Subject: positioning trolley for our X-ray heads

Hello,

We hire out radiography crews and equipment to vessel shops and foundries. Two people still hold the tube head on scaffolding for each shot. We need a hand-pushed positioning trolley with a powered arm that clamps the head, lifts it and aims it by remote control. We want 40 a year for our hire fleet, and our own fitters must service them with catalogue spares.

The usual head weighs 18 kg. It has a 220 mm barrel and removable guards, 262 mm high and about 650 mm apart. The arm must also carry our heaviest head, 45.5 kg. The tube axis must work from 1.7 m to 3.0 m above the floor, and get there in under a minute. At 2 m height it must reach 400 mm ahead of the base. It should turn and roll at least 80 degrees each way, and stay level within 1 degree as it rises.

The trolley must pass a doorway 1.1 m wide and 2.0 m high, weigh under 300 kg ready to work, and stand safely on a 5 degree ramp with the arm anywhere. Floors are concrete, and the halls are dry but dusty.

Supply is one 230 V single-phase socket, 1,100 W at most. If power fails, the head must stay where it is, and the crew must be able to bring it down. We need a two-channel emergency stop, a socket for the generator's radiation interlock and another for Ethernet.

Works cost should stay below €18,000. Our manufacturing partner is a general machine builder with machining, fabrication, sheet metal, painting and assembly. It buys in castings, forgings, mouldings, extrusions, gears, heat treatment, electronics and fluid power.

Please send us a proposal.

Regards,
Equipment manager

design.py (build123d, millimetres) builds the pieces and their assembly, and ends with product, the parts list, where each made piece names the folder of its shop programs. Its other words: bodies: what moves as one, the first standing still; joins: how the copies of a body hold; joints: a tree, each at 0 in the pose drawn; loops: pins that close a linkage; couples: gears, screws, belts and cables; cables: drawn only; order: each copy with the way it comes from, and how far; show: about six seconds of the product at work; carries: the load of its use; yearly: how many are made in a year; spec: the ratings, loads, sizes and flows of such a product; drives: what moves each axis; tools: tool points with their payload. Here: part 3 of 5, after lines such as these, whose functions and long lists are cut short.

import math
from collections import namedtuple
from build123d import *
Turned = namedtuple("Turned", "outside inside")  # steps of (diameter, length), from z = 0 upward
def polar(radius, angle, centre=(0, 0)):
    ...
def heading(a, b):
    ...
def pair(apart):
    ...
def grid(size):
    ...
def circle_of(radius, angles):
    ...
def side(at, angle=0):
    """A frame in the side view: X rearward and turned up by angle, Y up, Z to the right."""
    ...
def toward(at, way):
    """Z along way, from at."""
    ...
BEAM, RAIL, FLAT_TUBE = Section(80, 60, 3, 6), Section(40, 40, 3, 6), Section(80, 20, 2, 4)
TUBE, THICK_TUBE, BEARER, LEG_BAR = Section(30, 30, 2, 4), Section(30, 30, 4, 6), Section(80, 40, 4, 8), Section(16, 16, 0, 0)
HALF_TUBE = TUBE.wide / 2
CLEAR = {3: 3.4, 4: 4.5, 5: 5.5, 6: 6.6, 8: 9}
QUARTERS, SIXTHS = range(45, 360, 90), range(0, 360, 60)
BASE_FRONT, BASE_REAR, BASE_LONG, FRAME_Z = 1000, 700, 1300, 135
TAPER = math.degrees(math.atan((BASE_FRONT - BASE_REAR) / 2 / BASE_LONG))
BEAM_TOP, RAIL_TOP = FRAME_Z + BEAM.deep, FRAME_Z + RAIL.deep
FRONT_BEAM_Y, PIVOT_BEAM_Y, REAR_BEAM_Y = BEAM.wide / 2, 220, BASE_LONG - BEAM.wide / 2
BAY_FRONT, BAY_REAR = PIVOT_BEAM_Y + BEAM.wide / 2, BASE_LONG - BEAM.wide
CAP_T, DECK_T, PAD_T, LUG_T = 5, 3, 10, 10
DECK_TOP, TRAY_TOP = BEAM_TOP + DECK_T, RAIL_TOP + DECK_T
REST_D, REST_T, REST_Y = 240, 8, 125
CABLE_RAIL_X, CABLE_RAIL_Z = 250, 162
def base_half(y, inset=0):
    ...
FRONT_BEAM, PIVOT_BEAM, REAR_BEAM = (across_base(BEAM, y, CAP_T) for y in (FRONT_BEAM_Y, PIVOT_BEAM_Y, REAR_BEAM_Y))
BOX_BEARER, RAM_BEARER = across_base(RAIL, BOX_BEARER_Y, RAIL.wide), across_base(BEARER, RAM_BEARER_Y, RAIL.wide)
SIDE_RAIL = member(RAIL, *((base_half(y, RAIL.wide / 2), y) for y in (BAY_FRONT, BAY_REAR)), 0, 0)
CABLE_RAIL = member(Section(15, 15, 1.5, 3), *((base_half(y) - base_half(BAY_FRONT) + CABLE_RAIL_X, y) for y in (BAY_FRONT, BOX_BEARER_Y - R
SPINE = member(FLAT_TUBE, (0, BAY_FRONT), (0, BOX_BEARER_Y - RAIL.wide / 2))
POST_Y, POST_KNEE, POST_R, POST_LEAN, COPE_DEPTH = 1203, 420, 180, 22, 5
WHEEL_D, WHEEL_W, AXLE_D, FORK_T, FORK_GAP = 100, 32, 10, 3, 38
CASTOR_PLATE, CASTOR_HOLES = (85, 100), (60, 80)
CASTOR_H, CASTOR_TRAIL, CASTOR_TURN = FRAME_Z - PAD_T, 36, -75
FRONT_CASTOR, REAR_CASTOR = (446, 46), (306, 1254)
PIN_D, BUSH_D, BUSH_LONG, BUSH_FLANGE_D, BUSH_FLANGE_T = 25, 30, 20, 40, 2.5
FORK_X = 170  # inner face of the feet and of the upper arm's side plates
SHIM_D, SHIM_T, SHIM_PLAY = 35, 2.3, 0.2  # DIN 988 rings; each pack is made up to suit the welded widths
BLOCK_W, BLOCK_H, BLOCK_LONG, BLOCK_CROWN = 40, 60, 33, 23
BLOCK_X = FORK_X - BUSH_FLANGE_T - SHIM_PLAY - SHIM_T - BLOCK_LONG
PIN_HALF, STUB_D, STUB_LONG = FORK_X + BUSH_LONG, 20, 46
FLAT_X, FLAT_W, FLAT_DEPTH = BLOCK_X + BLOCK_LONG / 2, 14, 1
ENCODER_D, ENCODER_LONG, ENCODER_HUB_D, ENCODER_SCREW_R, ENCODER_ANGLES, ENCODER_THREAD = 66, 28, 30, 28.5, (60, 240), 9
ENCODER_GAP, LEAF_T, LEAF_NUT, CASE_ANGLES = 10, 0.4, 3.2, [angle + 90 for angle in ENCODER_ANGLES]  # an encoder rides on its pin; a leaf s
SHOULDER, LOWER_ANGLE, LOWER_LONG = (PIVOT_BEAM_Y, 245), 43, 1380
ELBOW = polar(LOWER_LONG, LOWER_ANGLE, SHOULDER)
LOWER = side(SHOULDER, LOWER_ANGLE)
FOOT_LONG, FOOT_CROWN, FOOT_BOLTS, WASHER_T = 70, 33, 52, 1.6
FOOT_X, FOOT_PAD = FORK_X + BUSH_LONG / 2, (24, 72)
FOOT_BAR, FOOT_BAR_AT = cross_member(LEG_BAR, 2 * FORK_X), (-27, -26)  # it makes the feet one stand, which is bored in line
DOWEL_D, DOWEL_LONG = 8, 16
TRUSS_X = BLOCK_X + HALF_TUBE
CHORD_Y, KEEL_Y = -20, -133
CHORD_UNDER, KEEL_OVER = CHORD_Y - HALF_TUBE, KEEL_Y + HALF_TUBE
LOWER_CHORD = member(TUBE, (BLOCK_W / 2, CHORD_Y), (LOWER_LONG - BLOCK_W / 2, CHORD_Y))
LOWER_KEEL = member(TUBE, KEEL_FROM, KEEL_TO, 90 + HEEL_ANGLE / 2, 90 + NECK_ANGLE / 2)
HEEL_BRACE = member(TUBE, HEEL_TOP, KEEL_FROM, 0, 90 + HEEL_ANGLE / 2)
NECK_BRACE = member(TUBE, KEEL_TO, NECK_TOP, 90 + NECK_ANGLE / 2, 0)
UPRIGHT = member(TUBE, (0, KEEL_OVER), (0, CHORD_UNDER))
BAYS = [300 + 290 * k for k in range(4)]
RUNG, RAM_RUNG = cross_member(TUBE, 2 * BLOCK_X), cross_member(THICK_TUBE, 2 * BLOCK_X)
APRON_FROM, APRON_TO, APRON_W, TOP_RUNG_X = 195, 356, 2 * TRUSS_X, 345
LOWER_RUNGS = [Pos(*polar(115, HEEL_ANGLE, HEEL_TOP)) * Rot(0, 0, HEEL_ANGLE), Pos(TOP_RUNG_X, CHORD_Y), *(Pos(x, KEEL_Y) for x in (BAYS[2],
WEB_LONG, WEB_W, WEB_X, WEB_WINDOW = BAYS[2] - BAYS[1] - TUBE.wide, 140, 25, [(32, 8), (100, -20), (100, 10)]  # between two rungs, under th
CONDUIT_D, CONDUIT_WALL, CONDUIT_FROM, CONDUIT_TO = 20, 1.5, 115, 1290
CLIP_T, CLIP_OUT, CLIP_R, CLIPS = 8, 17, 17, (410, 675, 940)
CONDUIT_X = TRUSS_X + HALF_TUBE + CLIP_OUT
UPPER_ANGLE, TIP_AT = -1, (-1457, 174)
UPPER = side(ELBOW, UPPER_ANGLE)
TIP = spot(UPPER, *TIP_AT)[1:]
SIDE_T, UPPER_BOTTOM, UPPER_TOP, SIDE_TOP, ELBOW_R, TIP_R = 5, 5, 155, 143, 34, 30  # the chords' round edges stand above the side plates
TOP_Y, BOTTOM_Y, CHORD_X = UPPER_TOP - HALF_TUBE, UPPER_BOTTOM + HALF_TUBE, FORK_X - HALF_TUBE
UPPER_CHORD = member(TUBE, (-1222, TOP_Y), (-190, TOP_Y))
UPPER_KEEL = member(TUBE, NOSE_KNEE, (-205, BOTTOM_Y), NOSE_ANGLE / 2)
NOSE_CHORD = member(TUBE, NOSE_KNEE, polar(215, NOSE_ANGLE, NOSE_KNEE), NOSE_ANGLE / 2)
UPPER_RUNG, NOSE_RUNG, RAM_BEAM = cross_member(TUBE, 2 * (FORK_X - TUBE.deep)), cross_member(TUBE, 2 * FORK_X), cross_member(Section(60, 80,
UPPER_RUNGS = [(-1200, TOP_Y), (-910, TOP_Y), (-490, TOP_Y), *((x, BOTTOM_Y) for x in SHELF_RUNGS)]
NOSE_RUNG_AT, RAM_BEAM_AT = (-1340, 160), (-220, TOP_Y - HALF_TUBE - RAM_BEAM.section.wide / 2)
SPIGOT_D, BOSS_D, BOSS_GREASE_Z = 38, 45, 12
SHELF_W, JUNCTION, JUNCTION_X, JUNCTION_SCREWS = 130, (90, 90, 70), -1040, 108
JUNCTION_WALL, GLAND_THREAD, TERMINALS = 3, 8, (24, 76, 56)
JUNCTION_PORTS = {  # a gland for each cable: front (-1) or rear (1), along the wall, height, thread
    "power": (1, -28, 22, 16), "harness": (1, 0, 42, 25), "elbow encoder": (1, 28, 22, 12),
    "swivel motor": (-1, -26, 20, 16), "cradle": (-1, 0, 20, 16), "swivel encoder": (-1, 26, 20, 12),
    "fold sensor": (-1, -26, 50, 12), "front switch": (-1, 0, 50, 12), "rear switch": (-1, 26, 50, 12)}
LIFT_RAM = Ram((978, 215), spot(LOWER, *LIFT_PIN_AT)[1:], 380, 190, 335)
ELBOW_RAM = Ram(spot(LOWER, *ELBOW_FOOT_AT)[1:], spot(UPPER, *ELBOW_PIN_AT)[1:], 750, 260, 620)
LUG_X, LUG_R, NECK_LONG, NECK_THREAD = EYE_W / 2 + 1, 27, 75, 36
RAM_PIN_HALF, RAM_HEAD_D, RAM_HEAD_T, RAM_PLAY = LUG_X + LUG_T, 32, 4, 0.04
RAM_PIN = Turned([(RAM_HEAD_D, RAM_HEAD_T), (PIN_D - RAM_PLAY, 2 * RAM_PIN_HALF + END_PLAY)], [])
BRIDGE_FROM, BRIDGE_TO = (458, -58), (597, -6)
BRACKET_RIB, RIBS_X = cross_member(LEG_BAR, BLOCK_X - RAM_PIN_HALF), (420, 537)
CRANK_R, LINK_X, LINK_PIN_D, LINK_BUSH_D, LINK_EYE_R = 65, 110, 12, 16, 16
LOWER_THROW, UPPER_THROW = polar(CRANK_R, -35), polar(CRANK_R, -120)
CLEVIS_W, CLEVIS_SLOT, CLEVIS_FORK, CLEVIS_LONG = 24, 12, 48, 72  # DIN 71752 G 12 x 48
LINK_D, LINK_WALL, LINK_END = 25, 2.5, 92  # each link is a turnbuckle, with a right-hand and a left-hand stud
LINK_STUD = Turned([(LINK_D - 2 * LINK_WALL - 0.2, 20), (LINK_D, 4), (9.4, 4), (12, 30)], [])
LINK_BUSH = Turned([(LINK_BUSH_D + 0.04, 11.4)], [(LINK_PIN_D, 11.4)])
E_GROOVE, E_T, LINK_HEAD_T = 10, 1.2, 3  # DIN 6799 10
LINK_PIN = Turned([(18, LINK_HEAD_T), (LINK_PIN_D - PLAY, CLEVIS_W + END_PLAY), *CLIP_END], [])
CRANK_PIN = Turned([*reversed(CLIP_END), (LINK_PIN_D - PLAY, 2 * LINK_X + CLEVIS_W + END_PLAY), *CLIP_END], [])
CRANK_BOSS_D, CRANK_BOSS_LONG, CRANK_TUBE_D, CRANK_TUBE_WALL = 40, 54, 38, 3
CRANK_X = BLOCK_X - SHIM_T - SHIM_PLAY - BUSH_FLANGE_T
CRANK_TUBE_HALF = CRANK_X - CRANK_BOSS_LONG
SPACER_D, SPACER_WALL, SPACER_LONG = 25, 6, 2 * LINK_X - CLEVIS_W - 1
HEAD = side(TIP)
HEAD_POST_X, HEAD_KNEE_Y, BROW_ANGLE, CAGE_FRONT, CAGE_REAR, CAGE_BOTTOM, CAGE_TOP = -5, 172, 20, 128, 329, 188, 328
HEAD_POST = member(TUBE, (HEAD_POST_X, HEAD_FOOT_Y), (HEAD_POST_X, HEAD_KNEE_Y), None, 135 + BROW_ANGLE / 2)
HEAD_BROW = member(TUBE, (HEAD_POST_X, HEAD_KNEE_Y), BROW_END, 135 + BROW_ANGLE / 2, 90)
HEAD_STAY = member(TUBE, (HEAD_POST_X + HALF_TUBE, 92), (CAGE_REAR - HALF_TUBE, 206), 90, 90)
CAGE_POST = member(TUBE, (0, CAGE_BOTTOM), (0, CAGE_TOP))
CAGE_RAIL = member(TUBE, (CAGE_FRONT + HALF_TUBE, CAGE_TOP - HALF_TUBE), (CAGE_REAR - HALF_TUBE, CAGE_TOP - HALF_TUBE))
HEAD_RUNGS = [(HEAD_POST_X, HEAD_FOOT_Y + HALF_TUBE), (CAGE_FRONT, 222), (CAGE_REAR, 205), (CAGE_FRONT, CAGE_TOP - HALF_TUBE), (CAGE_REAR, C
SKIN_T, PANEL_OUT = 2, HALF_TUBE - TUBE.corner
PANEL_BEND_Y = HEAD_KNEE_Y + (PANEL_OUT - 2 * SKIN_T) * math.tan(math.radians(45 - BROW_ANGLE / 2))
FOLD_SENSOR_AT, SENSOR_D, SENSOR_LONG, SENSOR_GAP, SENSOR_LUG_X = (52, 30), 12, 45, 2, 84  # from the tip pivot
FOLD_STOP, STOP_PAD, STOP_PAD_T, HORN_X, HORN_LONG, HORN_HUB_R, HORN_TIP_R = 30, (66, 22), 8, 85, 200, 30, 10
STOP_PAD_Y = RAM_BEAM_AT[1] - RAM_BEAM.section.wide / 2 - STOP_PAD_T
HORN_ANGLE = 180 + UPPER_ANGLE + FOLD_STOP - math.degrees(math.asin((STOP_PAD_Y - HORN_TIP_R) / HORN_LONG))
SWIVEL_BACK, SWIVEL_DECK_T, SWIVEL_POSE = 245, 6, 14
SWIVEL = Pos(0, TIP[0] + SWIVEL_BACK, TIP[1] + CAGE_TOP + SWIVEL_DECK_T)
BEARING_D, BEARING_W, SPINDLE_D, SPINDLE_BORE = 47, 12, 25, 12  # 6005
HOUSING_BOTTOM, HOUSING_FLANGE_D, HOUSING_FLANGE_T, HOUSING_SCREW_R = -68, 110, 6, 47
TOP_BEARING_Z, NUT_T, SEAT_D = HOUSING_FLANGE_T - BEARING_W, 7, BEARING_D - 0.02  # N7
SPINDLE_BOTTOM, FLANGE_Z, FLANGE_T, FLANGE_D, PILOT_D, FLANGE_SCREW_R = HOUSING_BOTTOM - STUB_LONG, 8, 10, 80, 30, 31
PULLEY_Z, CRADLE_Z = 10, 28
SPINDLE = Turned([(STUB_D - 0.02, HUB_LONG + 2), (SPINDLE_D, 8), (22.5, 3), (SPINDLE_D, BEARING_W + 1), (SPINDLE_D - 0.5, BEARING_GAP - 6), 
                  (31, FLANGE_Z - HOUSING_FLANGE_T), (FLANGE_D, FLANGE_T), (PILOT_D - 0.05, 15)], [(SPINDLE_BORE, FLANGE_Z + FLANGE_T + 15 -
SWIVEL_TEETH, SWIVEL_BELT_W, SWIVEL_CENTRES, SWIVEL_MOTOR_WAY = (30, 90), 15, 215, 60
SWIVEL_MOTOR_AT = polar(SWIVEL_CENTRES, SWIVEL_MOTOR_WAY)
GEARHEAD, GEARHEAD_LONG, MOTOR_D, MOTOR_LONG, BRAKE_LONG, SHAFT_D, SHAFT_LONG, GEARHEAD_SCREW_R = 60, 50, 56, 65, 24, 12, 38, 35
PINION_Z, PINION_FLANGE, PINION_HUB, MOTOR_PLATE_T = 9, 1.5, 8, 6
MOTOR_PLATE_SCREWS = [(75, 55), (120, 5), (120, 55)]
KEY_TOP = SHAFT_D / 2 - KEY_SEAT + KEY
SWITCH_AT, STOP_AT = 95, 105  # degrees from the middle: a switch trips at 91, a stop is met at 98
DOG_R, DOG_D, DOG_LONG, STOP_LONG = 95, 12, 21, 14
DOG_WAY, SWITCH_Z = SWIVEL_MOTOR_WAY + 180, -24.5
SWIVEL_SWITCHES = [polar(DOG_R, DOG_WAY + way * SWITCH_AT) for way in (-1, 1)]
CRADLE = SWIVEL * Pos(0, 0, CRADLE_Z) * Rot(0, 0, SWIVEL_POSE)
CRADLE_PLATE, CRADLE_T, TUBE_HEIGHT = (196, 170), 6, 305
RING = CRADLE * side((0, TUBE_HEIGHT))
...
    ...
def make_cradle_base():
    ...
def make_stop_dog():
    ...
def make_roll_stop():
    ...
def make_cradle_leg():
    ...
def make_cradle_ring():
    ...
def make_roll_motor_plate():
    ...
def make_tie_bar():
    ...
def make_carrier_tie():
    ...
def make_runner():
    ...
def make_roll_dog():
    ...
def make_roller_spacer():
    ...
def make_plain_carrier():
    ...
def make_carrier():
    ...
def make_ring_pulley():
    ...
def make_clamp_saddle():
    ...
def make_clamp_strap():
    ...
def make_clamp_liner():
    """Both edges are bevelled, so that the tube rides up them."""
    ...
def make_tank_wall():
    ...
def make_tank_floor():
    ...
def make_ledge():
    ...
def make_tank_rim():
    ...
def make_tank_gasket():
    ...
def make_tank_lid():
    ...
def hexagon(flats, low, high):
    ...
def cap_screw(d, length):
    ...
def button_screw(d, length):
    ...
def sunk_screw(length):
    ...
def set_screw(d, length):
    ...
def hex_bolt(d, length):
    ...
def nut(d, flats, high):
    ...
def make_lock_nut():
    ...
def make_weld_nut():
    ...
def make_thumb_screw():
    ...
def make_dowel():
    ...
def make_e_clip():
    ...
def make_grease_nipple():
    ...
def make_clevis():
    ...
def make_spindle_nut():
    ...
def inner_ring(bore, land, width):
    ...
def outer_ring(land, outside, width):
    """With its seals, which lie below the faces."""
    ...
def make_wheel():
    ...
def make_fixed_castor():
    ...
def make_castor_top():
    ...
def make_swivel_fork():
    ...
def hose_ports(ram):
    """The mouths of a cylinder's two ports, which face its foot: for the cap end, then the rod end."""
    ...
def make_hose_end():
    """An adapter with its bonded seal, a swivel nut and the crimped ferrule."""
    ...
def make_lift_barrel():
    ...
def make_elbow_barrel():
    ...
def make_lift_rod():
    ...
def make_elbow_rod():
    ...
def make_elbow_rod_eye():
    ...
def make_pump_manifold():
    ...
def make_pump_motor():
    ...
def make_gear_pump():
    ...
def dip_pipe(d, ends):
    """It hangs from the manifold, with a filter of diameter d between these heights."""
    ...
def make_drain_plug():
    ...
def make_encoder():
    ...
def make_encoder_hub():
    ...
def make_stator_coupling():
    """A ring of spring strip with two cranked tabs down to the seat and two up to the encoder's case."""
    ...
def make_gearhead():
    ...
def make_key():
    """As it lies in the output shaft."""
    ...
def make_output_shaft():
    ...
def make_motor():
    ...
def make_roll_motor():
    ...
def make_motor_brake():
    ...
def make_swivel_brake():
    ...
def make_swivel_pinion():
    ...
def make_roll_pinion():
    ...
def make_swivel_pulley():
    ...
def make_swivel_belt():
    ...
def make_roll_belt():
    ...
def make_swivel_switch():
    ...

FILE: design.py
def make_roll_switch():
    """Stands on a ring at z = 0, and looks in at the flag of the carrier, 1.5 away."""
    with BuildPart() as part:
        add([block((143, -14, 0), (180, 14, -34)), block((128, -8, -22), (143, 8, -34))])
        chamfer(part.edges().filter_by(Axis.Z).group_by(Axis.X)[-1], 6)
        add([rod(CLEAR[4], (r, 0, 0), (r, 0, -34)) for r in ROLL_SWITCH_R], mode=Mode.SUBTRACT)
    return part.part


def edge_bush(hole, long, rim):
    """Lines a hole's mouth at z = 0, and reaches in along +Z."""
    return turned(Turned([(hole + 3, rim), (hole + 0.05, long)], [(hole - 3, rim + long)])).moved(Pos(0, 0, -rim))


def cable_clip(d, high):
    with BuildPart() as part:
        extrude(Plane.YZ * outline((1 - high, 0), (high - 1, 0), (0, high, d / 2 + 2)), amount=7, both=True)
        add(rod(d + 0.5, (-7, 0, high), (7, 0, high)), mode=Mode.SUBTRACT)
    return part.part


def make_harness_clamp():
    with BuildPart() as part:
        Box(*HARNESS_CLAMP, align=(Align.CENTER, Align.CENTER, Align.MIN))
        add(rod(HARNESS_D, *((x, 0, CLIP_HIGH) for _, x in pair(HARNESS_CLAMP[0]))), mode=Mode.SUBTRACT)
    return part.part


def make_hose_clamp():
    with BuildPart() as part:
        Box(20, 2 * HOSE_PITCH + 4, 2 * HOSE_HIGH, align=(Align.CENTER, Align.CENTER, Align.MIN))
        add([rod(HOSE_D + 0.5, (-10, y, HOSE_HIGH), (10, y, HOSE_HIGH)) for _, y in pair(HOSE_PITCH)], mode=Mode.SUBTRACT)
    return part.part


def make_hose_tie():
    """Its mount sticks to the left ram bracket"""
    face, under = -HOSES_X - LUG_X - LUG_T, -HOSE_D / 2 - 0.5
    with BuildPart() as part:
        add([block((under, 0, 0), (under - 10, face, HOSE_TIE_W)), block((under - 6, face - 2, -7), (under - 25, face, HOSE_TIE_W + 7))])
        add(plate(HOSE_TIE_W, slot(*pair(HOSE_PITCH), HOSE_D + 2 * HOSE_TIE_T), windows=[slot(*pair(HOSE_PITCH), HOSE_D)]))
        add(block((HOSE_D / 2, -4, -1), (HOSE_D / 2 + 6, 4, HOSE_TIE_W + 1)))  # ratchet head
    return part.part


def junction_entry(end, y, z):
    """The two ends of a gland's thread in the junction box."""
    return [(end * (JUNCTION[0] / 2 - deep), y, z) for deep in (0, GLAND_THREAD)]


def make_junction_box():
    long, wide, high = JUNCTION
    with BuildPart() as part:
        add(plate(high, rounded(long, wide, 6)))
        add(plate(4, rounded(24, JUNCTION_SCREWS + 14, 5), [(CLEAR[5], pair(JUNCTION_SCREWS))]))
        with Locations((0, 0, high / 2)):
            Box(long - 2 * GLAND_THREAD, wide - 2 * JUNCTION_WALL, high - 2 * JUNCTION_WALL, mode=Mode.SUBTRACT)
        Box(*TERMINALS, align=(Align.CENTER, Align.CENTER, Align.MIN))
        add([rod(d, *junction_entry(*at)) for *at, d in JUNCTION_PORTS.values()], mode=Mode.SUBTRACT)
    return part.part


# ---- Bought: switchgear
def make_din_rail():
    with BuildPart() as part:
        with BuildSketch(Plane.YZ):
            half = [(13.5, 0), (13.5, DIN_H - 1), (DIN_W / 2, DIN_H - 1), (DIN_W / 2, DIN_H), (12.5, DIN_H), (12.5, 1)]
            Polygon(*half, *((-y, z) for y, z in reversed(half)), align=None)
        extrude(amount=DIN_LONG / 2, both=True)
        with Locations(*((x, 0) for _, x in pair(DIN_SCREWS))):
            Hole(CLEAR[4] / 2)
    return part.part


def din_device(width, depth):
    """A 90 mm high case that clips over the rail's lips."""
    with BuildPart() as part:
        add([block((-width / 2, -45, DIN_H - 4), (width / 2, 45, depth - 16)), block((-width / 2, -22.5, DIN_H), (width / 2, 22.5, depth))])
        add([block((-width, -DIN_W / 2, DIN_H - 1), (width, DIN_W / 2, DIN_H)), block((-width, 0.5 - DIN_W / 2, 0), (width, DIN_W / 2 - 0.5, DIN_H))], mode=Mode.SUBTRACT)
    return part.part


def gland(d, holes=((0, 0),)):
    cable, high = GLAND_SIZES[d]
    with BuildPart() as part:
        add([rod(d, (0, 0, -GLAND_THREAD), (0, 0, 0)), hexagon(d + 3, 0, 3.5), rod(d, (0, 0, 3.5), (0, 0, 6)), rod(d + 5, (0, 0, 6), (0, 0, high))])
        chamfer(part.edges().sort_by(Axis.Z)[-1], 2)
        with Locations(*holes):
            Hole(cable / 2)
    return part.part


def make_network_socket():
    with BuildPart() as part:
        add([rod(22, (0, 0, -24), (0, 0, 0)), rod(29, (0, 0, 0), (0, 0, 8))])
        add(block((-6, -5, 8), (6, 5, -6)), mode=Mode.SUBTRACT)  # RJ45
    return part.part


def make_round_socket():
    with BuildPart() as part:
        add([rod(16, (0, 0, -12), (0, 0, 0)), hexagon(19, 0, 3), rod(12, (0, 0, 3), (0, 0, 14))])
        add(rod(8, (0, 0, 14), (0, 0, 5)), mode=Mode.SUBTRACT)  # M12 connector
    return part.part


def make_ring_lug():
    with BuildPart() as part:
        add([plate(0.8, outline((0, 0, 4.5), (12, -2), (12, 2)), [(4.3, [(0, 0)])]), rod(4.6, (7, 0, 2.4), (16, 0, 2.4))])
    return part.part


def hood_spacer(way):
    """The right one's stud passes the chassis and screws into the left one."""
    long = HOOD_SPACERS[way]
    with BuildPart() as part:
        add(hexagon(8, 0, long))
        add(rod(5, (0, 0, long), (0, 0, long - SPACER_THREAD)), mode=Mode.SUBTRACT)
        if way > 0:
            add(rod(5, (0, 0, 0), (0, 0, -SPACER_STUD)))
        else:
            add(rod(5, (0, 0, 0), (0, 0, SPACER_THREAD)), mode=Mode.SUBTRACT)
    return part.part


def make_pendant():
    with BuildPart() as part:
        add(plate(PENDANT[2], rounded(*PENDANT[:2], 12)))
        add(block((-80, PENDANT[1] / 2 - 2, 28), (80, PENDANT[1], PENDANT[2] - 24)), mode=Mode.SUBTRACT)  # screen
        add(block((84, -PENDANT[1] / 2 - 5, 40), (97, 2 - PENDANT[1] / 2, 110)))  # enabling switch, under the fingers of the left hand
    return part.part


def make_stop_button():
    with BuildPart() as part:
        add([rod(22, (0, 0, 0), (0, 0, 14)), rod(38, (0, 0, 14), (0, 0, 28))])
        fillet(part.edges().sort_by(Axis.Z)[-1], 6)
    return part.part


# ---- Bought: the tube head, along Z
def make_tube_barrel():
    with BuildPart() as part:
        add([rod(XRAY_D, (0, 0, 0), (0, 0, CAP_START - HOOD_END)), rod(HOOD_SEAT_D, (0, 0, 0), (0, 0, -HOOD_SEAT))])
        add([*(rod(6, *ends) for ends in CAP_THREADS), *(rod(5, *ends) for ends in HOOD_THREADS)], mode=Mode.SUBTRACT)
    return part.part


def tube_end(length):
    """An end casting from z = 0 outward, with the four threads of its guard."""
    with BuildPart() as part:
        add(rod(XRAY_D, (0, 0, 0), (0, 0, length)))
        fillet(part.edges().sort_by(Axis.Z)[-1], 6)
        add([rod(12, (*at, length - 6), (*at, length + GUARD_Z - XRAY_HALF)) for at in grid(GUARD_POSTS)])
        add([rod(6, (*at, length + GUARD_Z - XRAY_HALF), (*at, length + 14)) for at in grid(GUARD_POSTS)], mode=Mode.SUBTRACT)
    return part.part


def make_anode_hood():
    length, z = XRAY_HALF + HOOD_END, HOOD_END - WINDOW_Z
    with BuildPart() as part:
        add([tube_end(length), rod(WINDOW_D + 6, (0, 0, z), (XRAY_D / 2 + 2, 0, z))])
        add([rod(HOOD_SEAT_D + 0.2, (0, 0, 0), (0, 0, HOOD_SEAT + 1)), rod(WINDOW_D - 16, (XRAY_D / 2 - 4, 0, z), (XRAY_D, 0, z))], mode=Mode.SUBTRACT)
        add([rod(CLEAR[5], (0, 0, HOOD_SEAT / 2), (*polar(XRAY_D, 180 - way), HOOD_SEAT / 2)) for way in HOOD_SCREW_WAYS], mode=Mode.SUBTRACT)
        with Locations((0, 0, length)), PolarLocations(48, 12):
            Box(50, 9, 10, mode=Mode.SUBTRACT)  # fan grille
    return part.part


def make_beam_window():
    with BuildPart() as part:
        add([rod(WINDOW_D, (0, 0, 0), (0, 0, 10)), rod(WINDOW_D - 16, (0, 0, 0), (0, 0, -5))])
        with Locations((0, 0, 10)):
            Hole(WINDOW_D / 2 - 8, 6)
    return part.part


def make_tube_cap():
    with BuildPart() as part:
        add(tube_end(CAP_LONG))
        add([rod(SOCKET_D, (*SOCKET_AT, CAP_LONG), (*SOCKET_AT, CAP_LONG - 12)), *(rod(CLEAR[6], (*at, 0), (*at, CAP_LONG)) for at in CAP_SCREWS)], mode=Mode.SUBTRACT)
    return part.part


def make_tube_fittings():
    """The socket plate and the gas pressure gauge."""
    with BuildPart() as part:
        add([plate(4, rounded(56, 70, 8, SOCKET_AT)), rod(36, (*SOCKET_AT, 0), (*SOCKET_AT, 22)), rod(SOCKET_D, (*SOCKET_AT, 0), (*SOCKET_AT, -10))])
        add([plate(2, slot((30, 0), (18, 56), 12)), rod(34, (18, 56, 0), (18, 56, 16))])
    return part.part


def make_guard():
    half, band = GRIP_LONG / 2, 22
    with BuildPart() as part:
        with BuildSketch():
            for inset, bar, mode in ((0, 6, Mode.ADD), (band, -6, Mode.SUBTRACT)):
                x, y = GRIP_X + bar, half - inset / 4
                with BuildLine():
                    for way in (-1, 1):
                        ThreePointArc((way * x, way * y), (0, way * (GUARD_HIGH - inset)), (-way * x, way * y))
                        Line((way * x, -y), (way * x, y))
                make_face(mode=mode)
            for x, y in grid(GUARD_POSTS):
                add(slot((x, y), (x, y * 1.42), 20))
            with Locations(*grid(GUARD_POSTS)):
                Circle(CLEAR[6] / 2, mode=Mode.SUBTRACT)
        extrude(amount=GUARD_T)
    return part.part


def make_grip():
    with BuildPart() as part:
        Cylinder(GRIP_D / 2, GRIP_LONG - 12, rotation=(90, 0, 0))
        fillet(part.edges().filter_by(GeomType.CIRCLE), 3)
        Box(12, GRIP_LONG, GUARD_T, mode=Mode.SUBTRACT)
    return part.part


# ---- Places
FLIP, OVER = Rot(180, 0, 0), Rot(0, 180, 0)


def copies(piece, places):
    return [place * piece for place in places]


def on(frame, places, z=0):
    return [frame * Pos(*at, z) for at in places]


def both_sides(frame, x, thick=0):
    """Right, then left, for a plate whose inner face is x from the middle."""
    return [frame * Pos(0, 0, x), frame * Pos(0, 0, -x - thick)]


def outward(frame, x):
    """Right, then left, for a round piece whose Z points away from the middle."""
    return [frame * Pos(0, 0, x), frame * FLIP * Pos(0, 0, x)]


def inward(frame, x):
    return [place * FLIP for place in outward(frame, x)]


def truss(frame, x, cut):
    return [place * cut.place for place in both_sides(frame, x)]


def tube_ends(places, cut, end):
    """At the start (0) or the end (1) of each member, Z outward."""
    return [place * Pos(end * cut.length, 0) * Rot(0, 180 * end - 90, 0) for place in places]


def beam_ends(y):
    return [Plane((way * base_half(y, CAP_T), y, FRAME_Z + BEAM.deep / 2), x_dir=(-way * math.sin(math.radians(TAPER)), math.cos(math.radians(TAPER)), 0),
                  z_dir=(*polar(1, 90 - way * (90 - TAPER)), 0)).location for way in (1, -1)]


def hooked(frame, fold, at, out):
    """A hook or ledge whose leg ends on a face at this place; it points along out, and its lip along the frame's Y."""
    return frame * Plane(at, x_dir=out, z_dir=(0, 1, 0)).location * Pos(fold.leg, 0)


def ram_frame(ram):
    return side(ram.foot, heading(ram.foot, ram.head))


def rod_frame(ram):
    return side(ram.head, heading(ram.foot, ram.head))


def moved(at, by):
    return at[0] + by[0], at[1] + by[1]


BEAMS, RAILS = Pos(0, 0, FRAME_Z + BEAM.deep / 2), Pos(0, 0, FRAME_Z + RAIL.deep / 2)
CASTORS = [Pos(way * x, y, CASTOR_H) for x, y in (FRONT_CASTOR, REAR_CASTOR) for way in (1, -1)]
SWIVEL_FORKS = [castor * Rot(0, 0, CASTOR_TURN) for castor in CASTORS[2:]]
WHEELS = [place * side((trail, WHEEL_D / 2 - CASTOR_H)) for trail, places in ((0, CASTORS[:2]), (CASTOR_TRAIL, SWIVEL_FORKS)) for place in places]
FEET = [side(SHOULDER) * Pos(0, 0, x) * OVER for x in (PIN_HALF, -FORK_X)]
FOOT_TOPS = [Pos(way * FOOT_X, SHOULDER[0] + y * FOOT_BOLTS / 2, SHOULDER[1] + FOOT_CROWN) for way in (1, -1) for y in (-1, 1)]
CRANK, NOSE = side(ELBOW), UPPER * Pos(*TIP_AT)
LOWER_ELBOW = LOWER * Pos(LOWER_LONG, 0)
PIVOTS = [LOWER, LOWER_ELBOW, HEAD * Rot(0, 0, 180)]  # as their pins and blocks lie
BLOCKS = [place for pivot in PIVOTS for place in both_sides(pivot, FLAT_X)]
BOSSES = [*outward(UPPER, FORK_X), *outward(NOSE, FORK_X)]
SHIMS = [*(place for pivot in PIVOTS for place in outward(pivot, BLOCK_X + BLOCK_LONG)), *inward(LOWER_ELBOW, BLOCK_X)]
ENCODER_SEATS = [*(seat * Pos(0, 0, BUSH_LONG) * Rot(0, 0, 180) for seat in (FEET[1], BOSSES[1])), SWIVEL * Pos(0, 0, HOUSING_BOTTOM) * FLIP * Rot(0, 0, 60)]
ENCODERS = [seat * Pos(0, 0, ENCODER_GAP) for seat in ENCODER_SEATS]
FOLD_SENSOR = NOSE * Pos(*FOLD_SENSOR_AT, LINK_X - LUG_T / 2 - SENSOR_GAP - SENSOR_LONG)
RAM_PINS = [side(at) * Pos(0, 0, RAM_PIN_HALF + RAM_HEAD_T) * FLIP for ram in (LIFT_RAM, ELBOW_RAM) for at in (ram.foot, ram.head)]
LINK_EYES = [moved(SHOULDER, LOWER_THROW), moved(ELBOW, LOWER_THROW), moved(ELBOW, UPPER_THROW), moved(TIP, UPPER_THROW)]
LINK_ENDS = [side(LINK_EYES[k], heading(LINK_EYES[k], LINK_EYES[j])) * Pos(0, 0, way * LINK_X) for first in (0, 2) for way in (1, -1) for k, j in ((first, first + 1), (first + 1, first))]
CAGE_POSTS = [place * Pos(x, 0) * CAGE_POST.place for place in both_sides(HEAD, TRUSS_X) for x in (CAGE_FRONT, CAGE_REAR)]
END_CAPS = [*(place for cut, end in ((UPPER_CHORD, 0), (UPPER_CHORD, 1), (UPPER_KEEL, 1), (NOSE_CHORD, 1)) for place in tube_ends(truss(UPPER, CHORD_X, cut), cut, end)),
            *tube_ends(CAGE_POSTS, CAGE_POST, 0)]
ALONG = Rot(0, 90, 0)  # turns Z onto X
LINK_STUDS = [end * Pos(LINK_END + LINK_STUD.outside[0][1], 0) * ALONG * FLIP for end in LINK_ENDS]
LINK_NUTS = [end * Pos(CLEVIS_LONG, 0) * ALONG for end in LINK_ENDS]
LINK_PINS = [place for k in (0, 1, 3) for place in outward(side(LINK_EYES[k]), LINK_X - CLEVIS_W / 2 - LINK_HEAD_T)]
CRANK_PIN_PLACE = side(LINK_EYES[2]) * Pos(0, 0, -length_of(CRANK_PIN) / 2)
E_CLIPS = [*(place * Pos(0, 0, LINK_HEAD_T + LINK_PIN.outside[1][1]) for place in LINK_PINS), *outward(side(LINK_EYES[2]), CRANK_PIN.outside[2][1] / 2)]
CLIP_PLACES = [LOWER * Plane((x + CLIP_T / 2, CHORD_Y, CONDUIT_X), x_dir=(0, 0, 1), z_dir=(-1, 0, 0)).location for x in CLIPS]
FLAT = Rot(-90, 0, 0)  # turns Z onto Y
CLIP_RUNGS = [LOWER_RUNGS[0], Pos(BAYS[1], KEEL_Y), LOWER_RUNGS[2], LOWER_RUNGS[3]]  # the last has its clamp underneath
CABLE_CLIPS = [*(Pos(*at, RAIL_TOP) * Rot(0, 0, -90) for at in SPINE_CLIPS),
               *(LOWER * rung * Pos(0, 0, x) * Rot(turn, 0, 0) * Pos(0, 0, HALF_TUBE) for rung, x, turn in zip(CLIP_RUNGS, ARM_CLIPS_X, (-90, -90, -90, 90))),
               UPPER * Pos(RAM_BEAM_AT[0], TOP_Y - HALF_TUBE) * FLAT * Rot(0, 0, 180)]
POWER_CLIPS = [UPPER * Pos(x, UPPER_BOTTOM, CHORD_X + 3) * FLAT * OVER for x in POWER_CLIPS_X]
HOSE_CLAMP = LOWER * Pos(TOP_RUNG_X, CHORD_UNDER, HOSES_X) * FLAT * FLIP
HOSE_TIE = LOWER * Pos(*HOSE_TIE_AT, HOSES_X) * Rot(0, 0, HOSE_TIE_TILT) * Plane.YZ.location
SHELF = UPPER * Pos(JUNCTION_X, BOTTOM_Y + HALF_TUBE) * FLAT
JUNCTION_GLANDS = {name: SHELF * Pos(0, 0, DECK_T) * toward(junction_entry(end, y, z)[0], (end, 0, 0)) for name, (end, y, z, _) in JUNCTION_PORTS.items()}
JUNCTION_CABLES = {size: [name for name, (*_, d) in JUNCTION_PORTS.items() if d == size] for size in GLAND_SIZES}
GEARMOTORS = [SWIVEL * Pos(*SWIVEL_MOTOR_AT), RING * Pos(*ROLL_MOTOR_AT, ROLL_FACE_Z) * OVER]
BRAKES = [motor * Pos(0, 0, -GEARHEAD_LONG - MOTOR_LONG) * Rot(0, 0, turn) for motor, turn in zip(GEARMOTORS, (-120, 0))]
RINGS = [RING * Pos(0, 0, way * RING_Z) for way in (-1, 1)]
CARRIERS = [ring * Pos(0, 0, -CARRIER_BACK) for ring in RINGS]
ROLLERS = [place for carrier in CARRIERS for place in on(carrier, ROLLERS_AT, ROLLER_Z)]
ROLL_SWITCHES = [ring * Pos(0, 0, -RING_T / 2) * Rot(0, 0, ROLL_SWITCH_WAY) for ring in RINGS]
FLAGS = [carrier * Pos(*polar(CARRIER_SCREW_R, angle)) * FLIP for carrier, angle in zip(CARRIERS, FLAG_ANGLES)]
CLAMPS = [RING * Pos(0, 0, z) for z in CLAMP_Z]
GUARDS = [RING * OVER * Pos(0, 0, GUARD_Z), RING * Pos(0, 0, GUARD_Z)]
TANK_WALLS = [TANK * Rot(0, 0, turn) * Plane((TANK_W / 2 - 2 * TANK_T, -TANK_DEEP / 2, DECK_T + TANK_H / 2), x_dir=(1, 0, 0), z_dir=(0, 1, 0)).location for turn in (0, 180)]
HOOD_WALLS, PLINTH_WALLS = ([BOX * Rot(0, 0, turn) * Plane((BOX_BEND_X, -BOX_DEEP / 2, z), x_dir=(1, 0, 0), z_dir=(0, 1, 0)).location for turn in (0, 180)]
                            for z in (HOOD_Z + HOOD_H / 2, PLINTH_MIDDLE))
HAND_PUMP = PACK * Pos(HAND_PUMP_X, 0, MANIFOLD_H)
PUMP_LEVER = HAND_PUMP * side((0, LEVER_Z), LEVER_ANGLE)


def on_chassis(way, z, y=0):
    """X along the chassis, Y up, Z away from its right (1) or left (-1) face."""
    return BOX * Plane((CHASSIS_X + (way > 0) * CHASSIS.thick, y, z), x_dir=(0, way, 0), z_dir=(way, 0, 0)).location


DIN_PLACES = [on_chassis(way, z) for way, z in DIN_RAILS]
WELD_STUDS = [BOX * Pos(*FRAME_EARTH_AT) * Rot(0, 0, 90), BOX * Plane((HOOD_EARTH_AT[0], BOX_DEEP / 2 - BOX_T, HOOD_EARTH_AT[1]), x_dir=(0, 0, 1), z_dir=(0, -1, 0)).location]
EARTHS = [on_chassis(1, *reversed(EARTH_AT)), WELD_STUDS[0] * Pos(0, 0, BOX_T), WELD_STUDS[1] * Pos(0, 0, STUD_FLANGE_T),
          on_chassis(1, *reversed(PUMP_EARTH_AT))]  # chassis, frame and plinth, hood, pump motor
BOARD_PLACE = on_chassis(-1, BOARD_Z) * Pos(0, 0, STANDOFF - CHASSIS.thick)
PORTS = {**{name: BOX * toward((-BOX_W / 2, y, GLAND_Z), (-1, 0, 0)) for name, (y, _) in LEFT_PORTS.items()},
         **{name: BOX * toward((x, BOX_DEEP / 2, GLAND_Z), (0, 1, 0)) for name, (x, _) in REAR_PORTS.items()}}
GLANDS = ["power", "encoder", "pendant", "pump"]
BEHIND_WALL = Pos(0, 0, -BOX_T) * FLIP
PENDANT_PLACE = TANK * Pos(PENDANT_AT[0], (TANK_DEEP + PENDANT[1]) / 2 + MAGNET_T, PENDANT_AT[1])
TANK_BACK = TANK * Pos(0, TANK_DEEP / 2) * Rot(90, 0, 0)  # X to the right, Y up, Z into the tank
LEDGES = [hooked(TANK_BACK, LEDGE, (x, y - LEDGE.thick, 0), (0, 0, -1)) for x, y in (*(moved(PENDANT_AT, (x, 0)) for x in MAGNETS_X), COIL_LEDGE_AT)]
HOOKS = [*(hooked(LOWER, HOOK, (x, LOWER_HOOK_Y, -TRUSS_X - HALF_TUBE), (0, 0, -1)) for x in BAYS[1::2]),
         *(hooked(UPPER, HOOK, (x, UPPER_HOOK_Y, -FORK_X - SIDE_T), (0, 0, -1)) for x in UPPER_HOOKS_X),
         hooked(HEAD, HOOK, (CAGE_REAR + HALF_TUBE, HEAD_HOOK_Y, -TRUSS_X), (1, 0, 0))]
HOSE_ENDS = [*(PACK * toward((x, HOSE_Y, HOSE_Z), (0, -1, 0)) for x in HOSE_X), *(ram_frame(ram) * toward(at, (-1, 0, 0)) for ram in (LIFT_RAM, ELBOW_RAM) for at in hose_ports(ram))]
DRAIN = TANK * Pos(DRAIN_X, 0) * FLIP

if __name__ == "__main__":
    assembly = Compound(children=[
        BEAMS * FRONT_BEAM.place * make_front_beam(),  # Front beam-1
        BEAMS * PIVOT_BEAM.place * make_pivot_beam(),  # Pivot beam-1
        BEAMS * REAR_BEAM.place * make_rear_beam(),  # Rear beam-1
        *copies(make_side_rail(), [RAILS * SIDE_RAIL.place, RAILS * OVER * SIDE_RAIL.place]),  # Side rail
        RAILS * BOX_BEARER.place * make_box_bearer(),  # Box bearer-1
        RAILS * RAM_BEARER.place * make_ram_bearer(),  # Ram bearer-1
        Pos(0, 0, RAIL_TOP - FLAT_TUBE.deep / 2) * SPINE.place * make_spine(),  # Spine-1
        Pos(0, 0, CABLE_RAIL_Z) * CABLE_RAIL.place * make_cable_rail(),  # Cable rail-1
        *copies(make_front_cap(), beam_ends(BAY_FRONT / 2 - 1)),  # Front cap
        *copies(make_rear_cap(), beam_ends(REAR_BEAM_Y + 0.5)),  # Rear cap

        Pos(0, 0, BEAM_TOP) * make_base_deck(),  # Base deck-1
        Pos(0, REST_Y, DECK_TOP) * make_rest_plate(),  # Rest plate-1
        Pos(0, 0, RAIL_TOP) * make_tray(),  # Tray-1
        *copies(make_weld_nut(), [Pos(*at, RAIL_TOP) * FLIP for at in TRAY_SCREWS]),  # Weld nut
        *copies(make_castor_pad(), CASTORS),  # Castor pad
        *copies(make_foot_pad(), [Pos(way * FOOT_X, SHOULDER[0], DECK_TOP) for way in (1, -1)]),  # Foot pad
        *copies(make_anchor_lug(), both_sides(side(SHOULDER), LINK_X - LUG_T / 2, LUG_T)),  # Anchor lug
        *copies(make_base_lug(), both_sides(side(LIFT_RAM.foot), LUG_X, LUG_T)),  # Base lug
        make_push_rail(),  # Push rail-1
        *copies(make_rail_post(), [Pos(way * base_half(POST_Y, RAIL.wide / 2), POST_Y, RAIL_TOP) * Rot(0, 0, way * TAPER) * Rot(0, -90, 0) for way in (1, -1)]),  # Rail post
        *copies(make_fixed_castor(), CASTORS[:2]),  # Fixed castor
        *copies(make_castor_top(), CASTORS[2:]),  # Castor top
        *copies(make_swivel_fork(), SWIVEL_FORKS),  # Swivel fork
        *copies(make_wheel(), WHEELS[:2]),  # Front wheel
        *copies(make_wheel(), WHEELS[2:]),  # Rear wheel
        *copies(hex_bolt(8, 12), [place * FLIP for castor in CASTORS for place in on(castor, grid(CASTOR_HOLES), -FORK_T)]),  # Castor bolt

        *copies(make_foot(), FEET),  # Foot
        side(SHOULDER) * Pos(*FOOT_BAR_AT) * FOOT_BAR.place * make_foot_bar(),  # Foot bar-1
        *copies(make_dowel(), [Pos(way * FOOT_X, SHOULDER[0], DECK_TOP + PAD_T - DOWEL_LONG / 2) for way in (1, -1)]),  # Foot dowel
        *copies(pipe(16, 3.8, WASHER_T), FOOT_TOPS),  # Foot washer
        *copies(cap_screw(8, 80), [place * Pos(0, 0, WASHER_T) for place in FOOT_TOPS]),  # Foot screw
        *copies(make_pivot_bush(), [*(place for frame in (side(SHOULDER), UPPER, NOSE) for place in outward(frame, FORK_X - BUSH_FLANGE_T)), *inward(CRANK, CRANK_X + BUSH_FLANGE_T)]),  # Pivot bush
        *copies(make_grease_nipple(), [*(foot * toward((0, FOOT_CROWN, BUSH_LONG / 2), (0, 1, 0)) for foot in FEET),
                                       *(boss * Pos(d / 2, 0, BOSS_GREASE_Z) * ALONG for boss, d in zip(BOSSES, (BOSS_D, ENCODER_D, BOSS_D, BOSS_D))),
                                       CRANK * Pos(CRANK_TUBE_D / 2, 0) * ALONG]),  # Grease nipple
        *copies(make_pivot_block(), BLOCKS),  # Pivot block
        *copies(make_main_pin(), [pivot * Pos(0, 0, PIN_HALF) * OVER for pivot in PIVOTS[:2]]),  # Main pin
        PIVOTS[2] * Pos(0, 0, -PIN_HALF) * make_tip_pin(),  # Tip pin-1
        *copies(set_screw(8, 10), [place * toward((0, PIN_D / 2 - FLAT_DEPTH + 10, 0), (0, 1, 0)) for place in BLOCKS]),  # Pin screw
        *copies(pipe(SHIM_D, (SHIM_D - PIN_D) / 2, SHIM_T), SHIMS),  # Shim pack
        *copies(make_stator_coupling(), ENCODER_SEATS),  # Stator coupling
        *copies(button_screw(4, 8), [place for seat in ENCODER_SEATS for place in on(seat, circle_of(ENCODER_SCREW_R, ENCODER_ANGLES), LEAF_T)]),  # Coupling screw
        *copies(make_encoder(), ENCODERS),  # Encoder
        *copies(make_encoder_hub(), [place * Pos(0, 0, 1) for place in ENCODERS]),  # Encoder hub
        *copies(cap_screw(4, 35), [place for encoder in ENCODERS for place in on(encoder, circle_of(ENCODER_SCREW_R, CASE_ANGLES), ENCODER_LONG)]),  # Encoder screw

        *copies(make_lower_chord(), truss(LOWER, TRUSS_X, LOWER_CHORD)),  # Lower chord
        *copies(make_lower_keel(), truss(LOWER, TRUSS_X, LOWER_KEEL)),  # Lower keel
        *copies(make_heel_brace(), truss(LOWER, TRUSS_X, HEEL_BRACE)),  # Heel brace
        *copies(make_neck_brace(), truss(LOWER, TRUSS_X, NECK_BRACE)),  # Neck brace
        *copies(make_upright(), [place * Pos(x, 0) * UPRIGHT.place for place in both_sides(LOWER, TRUSS_X) for x in BAYS]),  # Upright
        *copies(make_rung(), [*(LOWER * at * RUNG.place for at in LOWER_RUNGS), *(HEAD * Pos(*at) * RUNG.place for at in HEAD_RUNGS)]),  # Rung
        *copies(make_ram_rung(), [LOWER * Pos(x, KEEL_Y) * RAM_RUNG.place for x in BAYS[:2]]),  # Ram rung
        *copies(make_bracket_rib(), [place * Pos(x, KEEL_Y) * BRACKET_RIB.place for place in both_sides(LOWER, (BLOCK_X + RAM_PIN_HALF) / 2) for x in RIBS_X]),  # Bracket rib
        *copies(make_cable_hook(), HOOKS),  # Cable hook
        LOWER * Pos((APRON_FROM + APRON_TO) / 2, CHORD_Y + HALF_TUBE) * FLAT * make_apron(),  # Apron-1
        LOWER * Pos(0, 0, TRUSS_X + HALF_TUBE) * make_gusset(),  # Gusset-1
        LOWER * Pos((BAYS[1] + BAYS[2]) / 2, KEEL_OVER - THICK_TUBE.corner - DECK_T, WEB_X) * FLAT * make_web(),  # Web-1
        *copies(make_ram_bracket(), both_sides(LOWER, LUG_X, LUG_T)),  # Ram bracket
        LOWER * Pos((Vector(BRIDGE_FROM) + Vector(BRIDGE_TO)) / 2) * Rot(0, 0, heading(BRIDGE_FROM, BRIDGE_TO)) * FLAT * make_ram_bridge(),  # Ram bridge-1
        *copies(make_conduit_clip(), CLIP_PLACES),  # Conduit clip
        LOWER * Pos(CONDUIT_FROM, CHORD_Y, CONDUIT_X) * ALONG * make_conduit(),  # Conduit-1
        *copies(set_screw(4, 6), [place * Pos(CONDUIT_D / 2 + 6, 0, CLIP_T / 2) * ALONG for place in CLIP_PLACES]),  # Conduit screw
        *copies(edge_bush(CONDUIT_D - 2 * CONDUIT_WALL, 14, 4), [LOWER * Pos(x, CHORD_Y, CONDUIT_X) * Rot(0, turn, 0) for x, turn in ((CONDUIT_FROM, 90), (CONDUIT_TO, -90))]),  # Conduit bush
        *copies(make_harness_clamp(), CABLE_CLIPS),  # Cable clip
        *copies(cable_clip(POWER_D, POWER_HIGH), POWER_CLIPS),  # Power clip
        HOSE_CLAMP * make_hose_clamp(),  # Hose clamp-1
        HOSE_TIE * make_hose_tie(),  # Hose tie-1

        ram_frame(LIFT_RAM) * make_lift_barrel(),  # Lift barrel-1
        rod_frame(LIFT_RAM) * make_lift_rod(),  # Lift rod-1
        ram_frame(ELBOW_RAM) * make_elbow_barrel(),  # Elbow barrel-1
        rod_frame(ELBOW_RAM) * make_elbow_rod(),  # Elbow rod-1
        rod_frame(ELBOW_RAM) * make_elbow_rod_eye(),  # Elbow rod eye-1
        *copies(make_hose_end(), HOSE_ENDS),  # Hose end
        *copies(make_ram_pin(), RAM_PINS),  # Ram pin
        *copies(make_pin_washer(), [place * Pos(0, 0, length_of(RAM_PIN)) for place in RAM_PINS]),  # Pin washer
        *copies(cap_screw(8, 16), [place * Pos(0, 0, length_of(RAM_PIN) + DECK_T) for place in RAM_PINS]),  # Washer screw

        UPPER * Pos(0, 0, FORK_X) * make_right_side(),  # Right side-1
        UPPER * Pos(0, 0, -FORK_X - SIDE_T) * make_left_side(),  # Left side-1
        *copies(make_upper_chord(), truss(UPPER, CHORD_X, UPPER_CHORD)),  # Upper chord
        *copies(make_upper_keel(), truss(UPPER, CHORD_X, UPPER_KEEL)),  # Upper keel
        *copies(make_nose_chord(), truss(UPPER, CHORD_X, NOSE_CHORD)),  # Nose chord
        *copies(make_upper_rung(), [place * UPPER_RUNG.place for place in on(UPPER, UPPER_RUNGS)]),  # Upper rung
        *copies(make_end_cap(), END_CAPS),  # End cap
        UPPER * Pos(*NOSE_RUNG_AT) * NOSE_RUNG.place * make_nose_rung(),  # Nose rung-1
        UPPER * Pos(*RAM_BEAM_AT) * RAM_BEAM.place * make_ram_beam(),  # Ram beam-1
        *copies(make_arm_lug(), both_sides(UPPER, LUG_X, LUG_T)),  # Arm lug
        *copies(make_pivot_boss(), [BOSSES[0], *BOSSES[2:]]),  # Pivot boss
        BOSSES[1] * make_encoder_boss(),  # Encoder boss-1
        *copies(make_stop_pad(), [place * Pos(RAM_BEAM_AT[0], STOP_PAD_Y) * FLAT for place in both_sides(UPPER, HORN_X)]),  # Stop pad
        NOSE * Pos(0, 0, SENSOR_LUG_X) * make_sensor_lug(),  # Sensor lug-1
        FOLD_SENSOR * pipe(SENSOR_D, 0, SENSOR_LONG),  # Fold sensor-1
        *copies(nut(SENSOR_D, 17, 4), [NOSE * Pos(*FOLD_SENSOR_AT, z) for z in (SENSOR_LUG_X + SIDE_T, SENSOR_LUG_X - 4)]),  # Sensor nut
        SHELF * make_shelf(),  # Shelf-1
        SHELF * Pos(0, 0, DECK_T) * make_junction_box(),  # Junction box-1
        *copies(cap_screw(5, 14), on(SHELF, pair(JUNCTION_SCREWS), DECK_T + 4)),  # Junction screw
        *copies(make_lock_nut(), [place * FLIP for place in on(SHELF, pair(JUNCTION_SCREWS))]),  # Junction nut

        *copies(make_crank_plate(), both_sides(CRANK, LINK_X - LUG_T / 2, LUG_T)),  # Crank plate
        *copies(make_stop_horn(), both_sides(side(ELBOW, HORN_ANGLE), HORN_X - LUG_T / 2, LUG_T)),  # Stop horn
        *copies(make_crank_boss(), inward(CRANK, CRANK_X)),  # Crank boss
        CRANK * Pos(0, 0, -CRANK_TUBE_HALF) * make_crank_tube(),  # Crank tube-1
        side(LINK_EYES[2]) * Pos(0, 0, -SPACER_LONG / 2) * make_crank_spacer(),  # Crank spacer-1
        *copies(make_link_bush(), [place for at in LINK_EYES for place in outward(side(at), LINK_X - length_of(LINK_BUSH) / 2)]),  # Link bush
        *copies(make_lower_link(), [end * Pos(LINK_END, 0) * ALONG for end in LINK_ENDS[0:4:2]]),  # Lower link
        *copies(make_upper_link(), [end * Pos(LINK_END, 0) * ALONG for end in LINK_ENDS[4:8:2]]),  # Upper link
        *copies(make_link_stud(), LINK_STUDS[::2]),  # Link stud
        *copies(make_left_link_stud(), LINK_STUDS[1::2]),  # Left link stud
        *copies(nut(12, 18, 6), LINK_NUTS[::2]),  # Link nut
        *copies(nut(12, 18, 6), LINK_NUTS[1::2]),  # Left link nut
        *copies(make_clevis(), LINK_ENDS[::2]),  # Clevis
        *copies(make_clevis(), LINK_ENDS[1::2]),  # Left clevis
        *copies(make_link_pin(), LINK_PINS),  # Link pin
        CRANK_PIN_PLACE * make_crank_pin(),  # Crank pin-1
        *copies(make_e_clip(), E_CLIPS),  # E-clip

        *copies(make_head_post(), truss(HEAD, TRUSS_X, HEAD_POST)),  # Head post
        *copies(make_head_brow(), truss(HEAD, TRUSS_X, HEAD_BROW)),  # Head brow
        *copies(make_head_stay(), truss(HEAD, TRUSS_X, HEAD_STAY)),  # Head stay
        *copies(make_cage_post(), CAGE_POSTS),  # Cage post
        *copies(make_cage_rail(), truss(HEAD, TRUSS_X, CAGE_RAIL)),  # Cage rail
        HEAD * Pos(0, 0, TRUSS_X + HALF_TUBE) * make_cage_side(),  # Cage side-1
        HEAD * Plane((HEAD_POST_X - PANEL_OUT, PANEL_BEND_Y, 0), x_dir=(0, 1, 0), z_dir=(1, 0, 0)).location * make_head_panel(),  # Head panel-1
        *copies(make_head_lug(), both_sides(HEAD, LINK_X - LUG_T / 2, LUG_T)),  # Head lug
        SWIVEL * Pos(0, 0, -SWIVEL_DECK_T) * make_swivel_deck(),  # Swivel deck-1
        *copies(make_stop_pin(), on(SWIVEL, [polar(DOG_R, DOG_WAY + way * STOP_AT) for way in (-1, 1)])),  # Stop pin

        SWIVEL * Pos(0, 0, HOUSING_BOTTOM) * make_spindle_housing(),  # Spindle housing-1
        *copies(sunk_screw(12), on(SWIVEL, circle_of(HOUSING_SCREW_R, QUARTERS), HOUSING_FLANGE_T)),  # Housing screw
        *copies(outer_ring(32, BEARING_D, BEARING_W), [SWIVEL * Pos(0, 0, z) for z in (TOP_BEARING_Z, HOUSING_BOTTOM)]),  # Spindle bearing outer
        *copies(inner_ring(SPINDLE_D, 32, BEARING_W), [SWIVEL * Pos(0, 0, z) for z in (TOP_BEARING_Z, HOUSING_BOTTOM)]),  # Spindle bearing inner
        CRADLE * Pos(0, 0, SPINDLE_BOTTOM - CRADLE_Z) * make_spindle(),  # Spindle-1
        *copies(edge_bush(SPINDLE_BORE, 8, 2), [SWIVEL * Pos(0, 0, SPINDLE_BOTTOM), SWIVEL * Pos(0, 0, SPINDLE_BOTTOM + length_of(SPINDLE)) * FLIP]),  # Spindle bush
        SWIVEL * Pos(0, 0, HOUSING_BOTTOM + BEARING_W) * make_bearing_spacer(),  # Bearing spacer-1
        SWIVEL * Pos(0, 0, HOUSING_BOTTOM - NUT_T) * make_spindle_nut(),  # Spindle nut-1
        CRADLE * Pos(0, 0, PULLEY_Z - CRADLE_Z) * make_swivel_pulley(),  # Swivel pulley-1
        SWIVEL * Pos(0, 0, (PULLEY_Z + CRADLE_Z - SWIVEL_BELT_W) / 2) * make_swivel_belt(),  # Swivel belt-1
        SWIVEL * make_swivel_motor_plate(),  # Swivel motor plate-1
        *copies(button_screw(6, 12), on(SWIVEL, MOTOR_PLATE_SCREWS, MOTOR_PLATE_T)),  # Motor plate screw
        GEARMOTORS[0] * make_gearhead(),  # Swivel gearhead-1
        GEARMOTORS[0] * Pos(0, 0, -GEARHEAD_LONG) * make_motor(),  # Swivel motor-1
        BRAKES[0] * make_swivel_brake(),  # Swivel brake-1
        GEARMOTORS[0] * make_output_shaft(),  # Swivel shaft-1
        GEARMOTORS[0] * Pos(0, 0, PINION_Z) * make_swivel_pinion(),  # Swivel pinion-1
        *copies(button_screw(5, 12), [place for motor in GEARMOTORS for place in on(motor, circle_of(GEARHEAD_SCREW_R, QUARTERS), MOTOR_PLATE_T)]),  # Gearhead screw
        *copies(make_key(), GEARMOTORS),  # Key
        *copies(set_screw(4, 6), [motor * Pos(KEY_TOP + 6, 0, PINION_Z + pinion_screw(width)) * ALONG for motor, width in zip(GEARMOTORS, (SWIVEL_BELT_W, ROLL_BELT_W))]),  # Pinion screw
        *copies(make_swivel_switch(), on(SWIVEL, SWIVEL_SWITCHES, SWITCH_Z)),  # Swivel switch
        *copies(nut(8, 13, 4), [*on(SWIVEL, SWIVEL_SWITCHES), *on(SWIVEL, SWIVEL_SWITCHES, -SWIVEL_DECK_T - 4)]),  # Switch nut

        CRADLE * make_cradle_base(),  # Cradle base-1
        CRADLE * Pos(*polar(DOG_R, DOG_WAY), -DOG_LONG) * make_stop_dog(),  # Stop dog-1
        *copies(make_cradle_leg(), [ring * turn * LEG.place for ring in RINGS for turn in (Pos(), OVER)]),  # Cradle leg
        *copies(make_cradle_ring(), [ring * Pos(0, 0, -RING_T / 2) for ring in RINGS]),  # Cradle ring
        *copies(make_roll_stop(), on(RINGS[0], circle_of(ROLL_STOP_R, (ROLL_DOG_WAY - ROLL_STOP_AT, ROLL_DOG_WAY + ROLL_STOP_AT)), -RING_T / 2 - ROLL_STOP_LONG)),  # Roll stop
        hooked(RINGS[1], HOOK, (*CRADLE_HOOK_AT, RING_T / 2), (0, 0, 1)) * make_cable_hook(),  # Cradle hook-1
        RING * Pos(*ROLL_MOTOR_AT, ROLL_FACE_Z - MOTOR_PLATE_T) * make_roll_motor_plate(),  # Roll motor plate-1
        *copies(cap_screw(6, 25), on(CRADLE, circle_of(FLANGE_SCREW_R, SIXTHS), CRADLE_T)),  # Flange screw
        *copies(make_tie_bar(), on(RING, circle_of(TIE_R, TIE_ANGLES), -length_of(TIE_BAR) / 2)),  # Tie bar
        *copies(cap_screw(8, 20), [place for at in circle_of(TIE_R, TIE_ANGLES) for place in outward(RING * Pos(*at), RING_Z + RING_T / 2)]),  # Tie screw

        *copies(outer_ring(12.5, ROLLER_D, ROLLER_W), ROLLERS),  # Roller outer
        *copies(inner_ring(ROLLER_BORE, 12.5, ROLLER_W), ROLLERS),  # Roller inner
        *copies(make_roller_spacer(), [place * Pos(0, 0, ROLLER_W) for place in ROLLERS]),  # Roller spacer
        *copies(button_screw(8, 20), [place * FLIP for place in ROLLERS]),  # Roller screw
        *copies(make_roll_switch(), ROLL_SWITCHES),  # Roll switch
        *copies(cap_screw(4, 40), [place * Pos(r, 0, -34) * FLIP for place in ROLL_SWITCHES for r in ROLL_SWITCH_R]),  # Roll switch screw
        GEARMOTORS[1] * make_gearhead(),  # Roll gearhead-1
        GEARMOTORS[1] * Pos(0, 0, -GEARHEAD_LONG) * make_roll_motor(),  # Roll motor-1
        BRAKES[1] * make_motor_brake(),  # Roll brake and encoder-1
        GEARMOTORS[1] * make_output_shaft(),  # Roll shaft-1
        GEARMOTORS[1] * Pos(0, 0, PINION_Z) * make_roll_pinion(),  # Roll pinion-1
        RING * Pos(0, 0, RING_PULLEY_Z + (RING_PULLEY_T - ROLL_BELT_W) / 2) * make_roll_belt(),  # Roll belt-1
        CARRIERS[0] * make_carrier(),  # Carrier-1
        CARRIERS[1] * make_plain_carrier(),  # Plain carrier-1
        *copies(pipe(FLAG_D, 2.35, FLAG_LONG), FLAGS),  # Flag
        *copies(cap_screw(5, 20), [place * Pos(0, 0, FLAG_LONG) for place in FLAGS]),  # Flag screw
        CARRIERS[0] * Pos(0, 0, -ROLL_DOG_T) * make_roll_dog(),  # Roll dog-1
        *copies(cap_screw(5, 14), [place * FLIP for place in on(CARRIERS[0], ROLL_DOG_SCREWS, -ROLL_DOG_T)]),  # Dog screw
        RING * Pos(0, 0, RING_PULLEY_Z) * make_ring_pulley(),  # Ring pulley-1
        *copies(sunk_screw(20), on(CLAMPS[0], circle_of(CARRIER_SCREW_R, PULLEY_ANGLES))),  # Pulley screw
        *copies(make_clamp_saddle(), CLAMPS),  # Clamp saddle
        *copies(make_carrier_tie(), on(CLAMPS[0], circle_of(CARRIER_SCREW_R, CLAMP_ANGLES), CLAMP_W)),  # Carrier tie
        *copies(make_runner(), on(CLAMPS[0], circle_of(CARRIER_SCREW_R, CLAMP_ANGLES), CLAMP_W)),  # Runner
        *copies(cap_screw(5, 75), [place * FLIP for place in on(CARRIERS[0], circle_of(CARRIER_SCREW_R, CLAMP_ANGLES))]),  # Long saddle screw
        *copies(cap_screw(5, 65), on(CLAMPS[1], circle_of(CARRIER_SCREW_R, CLAMP_ANGLES), CLAMP_W)),  # Saddle screw
        *copies(make_clamp_strap(), CLAMPS),  # Clamp strap
        *copies(make_clamp_liner(), [clamp * Rot(0, 0, turn - LINER_ARC / 2) for clamp in CLAMPS for turn in (0, 180)]),  # Clamp liner
        *copies(make_thumb_screw(), [clamp * toward((-EAR_X, way * EAR_SCREW_Y, CLAMP_W / 2), (-1, 0, 0)) for clamp in CLAMPS for way in (1, -1)]),  # Thumb screw

        RING * Pos(0, 0, HOOD_END) * make_tube_barrel(),  # Tube barrel-1
        RING * Pos(0, 0, HOOD_END) * OVER * make_anode_hood(),  # Anode hood-1
        RING * toward((-XRAY_D / 2 - 2, 0, WINDOW_Z), (-1, 0, 0)) * make_beam_window(),  # Beam window-1
        RING * Pos(0, 0, CAP_START) * make_tube_cap(),  # Tube cap-1
        RING * Pos(0, 0, XRAY_HALF) * make_tube_fittings(),  # Tube fittings-1
        *copies(cap_screw(6, 65), on(RING, CAP_SCREWS, XRAY_HALF)),  # Cap screw
        *copies(button_screw(5, 12), [RING * Rot(0, 0, way) * Pos(XRAY_D / 2, 0, HOOD_END - HOOD_SEAT / 2) * ALONG for way in HOOD_SCREW_WAYS]),  # Anode hood screw
        *copies(make_guard(), GUARDS),  # Guard
        *copies(make_grip(), [guard * Pos(way * GRIP_X, 0, GUARD_T / 2) for guard in GUARDS for way in (-1, 1)]),  # Grip
        *copies(button_screw(6, 16), [place for guard in GUARDS for place in on(guard, grid(GUARD_POSTS), GUARD_T)]),  # Guard screw

        TANK * make_tank_floor(),  # Tank floor-1
        *copies(make_tank_wall(), TANK_WALLS),  # Tank wall
        *copies(make_ledge(), LEDGES),  # Ledge
        DRAIN * pipe(DRAIN_D + 10, 5, DRAIN_LONG),  # Drain socket-1
        DRAIN * Pos(0, 0, DRAIN_LONG) * make_drain_plug(),  # Drain plug-1
        TANK * Pos(0, 0, TANK_RIM_Z) * make_tank_rim(),  # Tank rim-1
        TANK * Pos(0, 0, TANK_RIM_Z + TANK_RIM_T) * make_tank_gasket(),  # Tank gasket-1
        TANK * Pos(0, 0, LID_Z) * make_tank_lid(),  # Tank lid-1
        *copies(cap_screw(6, 12), on(TANK, grid(TANK_BOLTS), DECK_T)),  # Tank screw
        *copies(button_screw(6, 16), on(PACK, LID_SCREWS)),  # Lid screw
        PACK * make_pump_manifold(),  # Pump manifold-1
        PACK * Pos(0, 0, MANIFOLD_H) * make_pump_motor(),  # Pump motor-1
        PACK * Pos(0, 0, -TANK_LID_T) * make_gear_pump(),  # Gear pump-1
        PACK * Pos(RETURN_X, -GALLERY_Y, -TANK_LID_T) * dip_pipe(40, FILTER_Z),  # Return filter-1
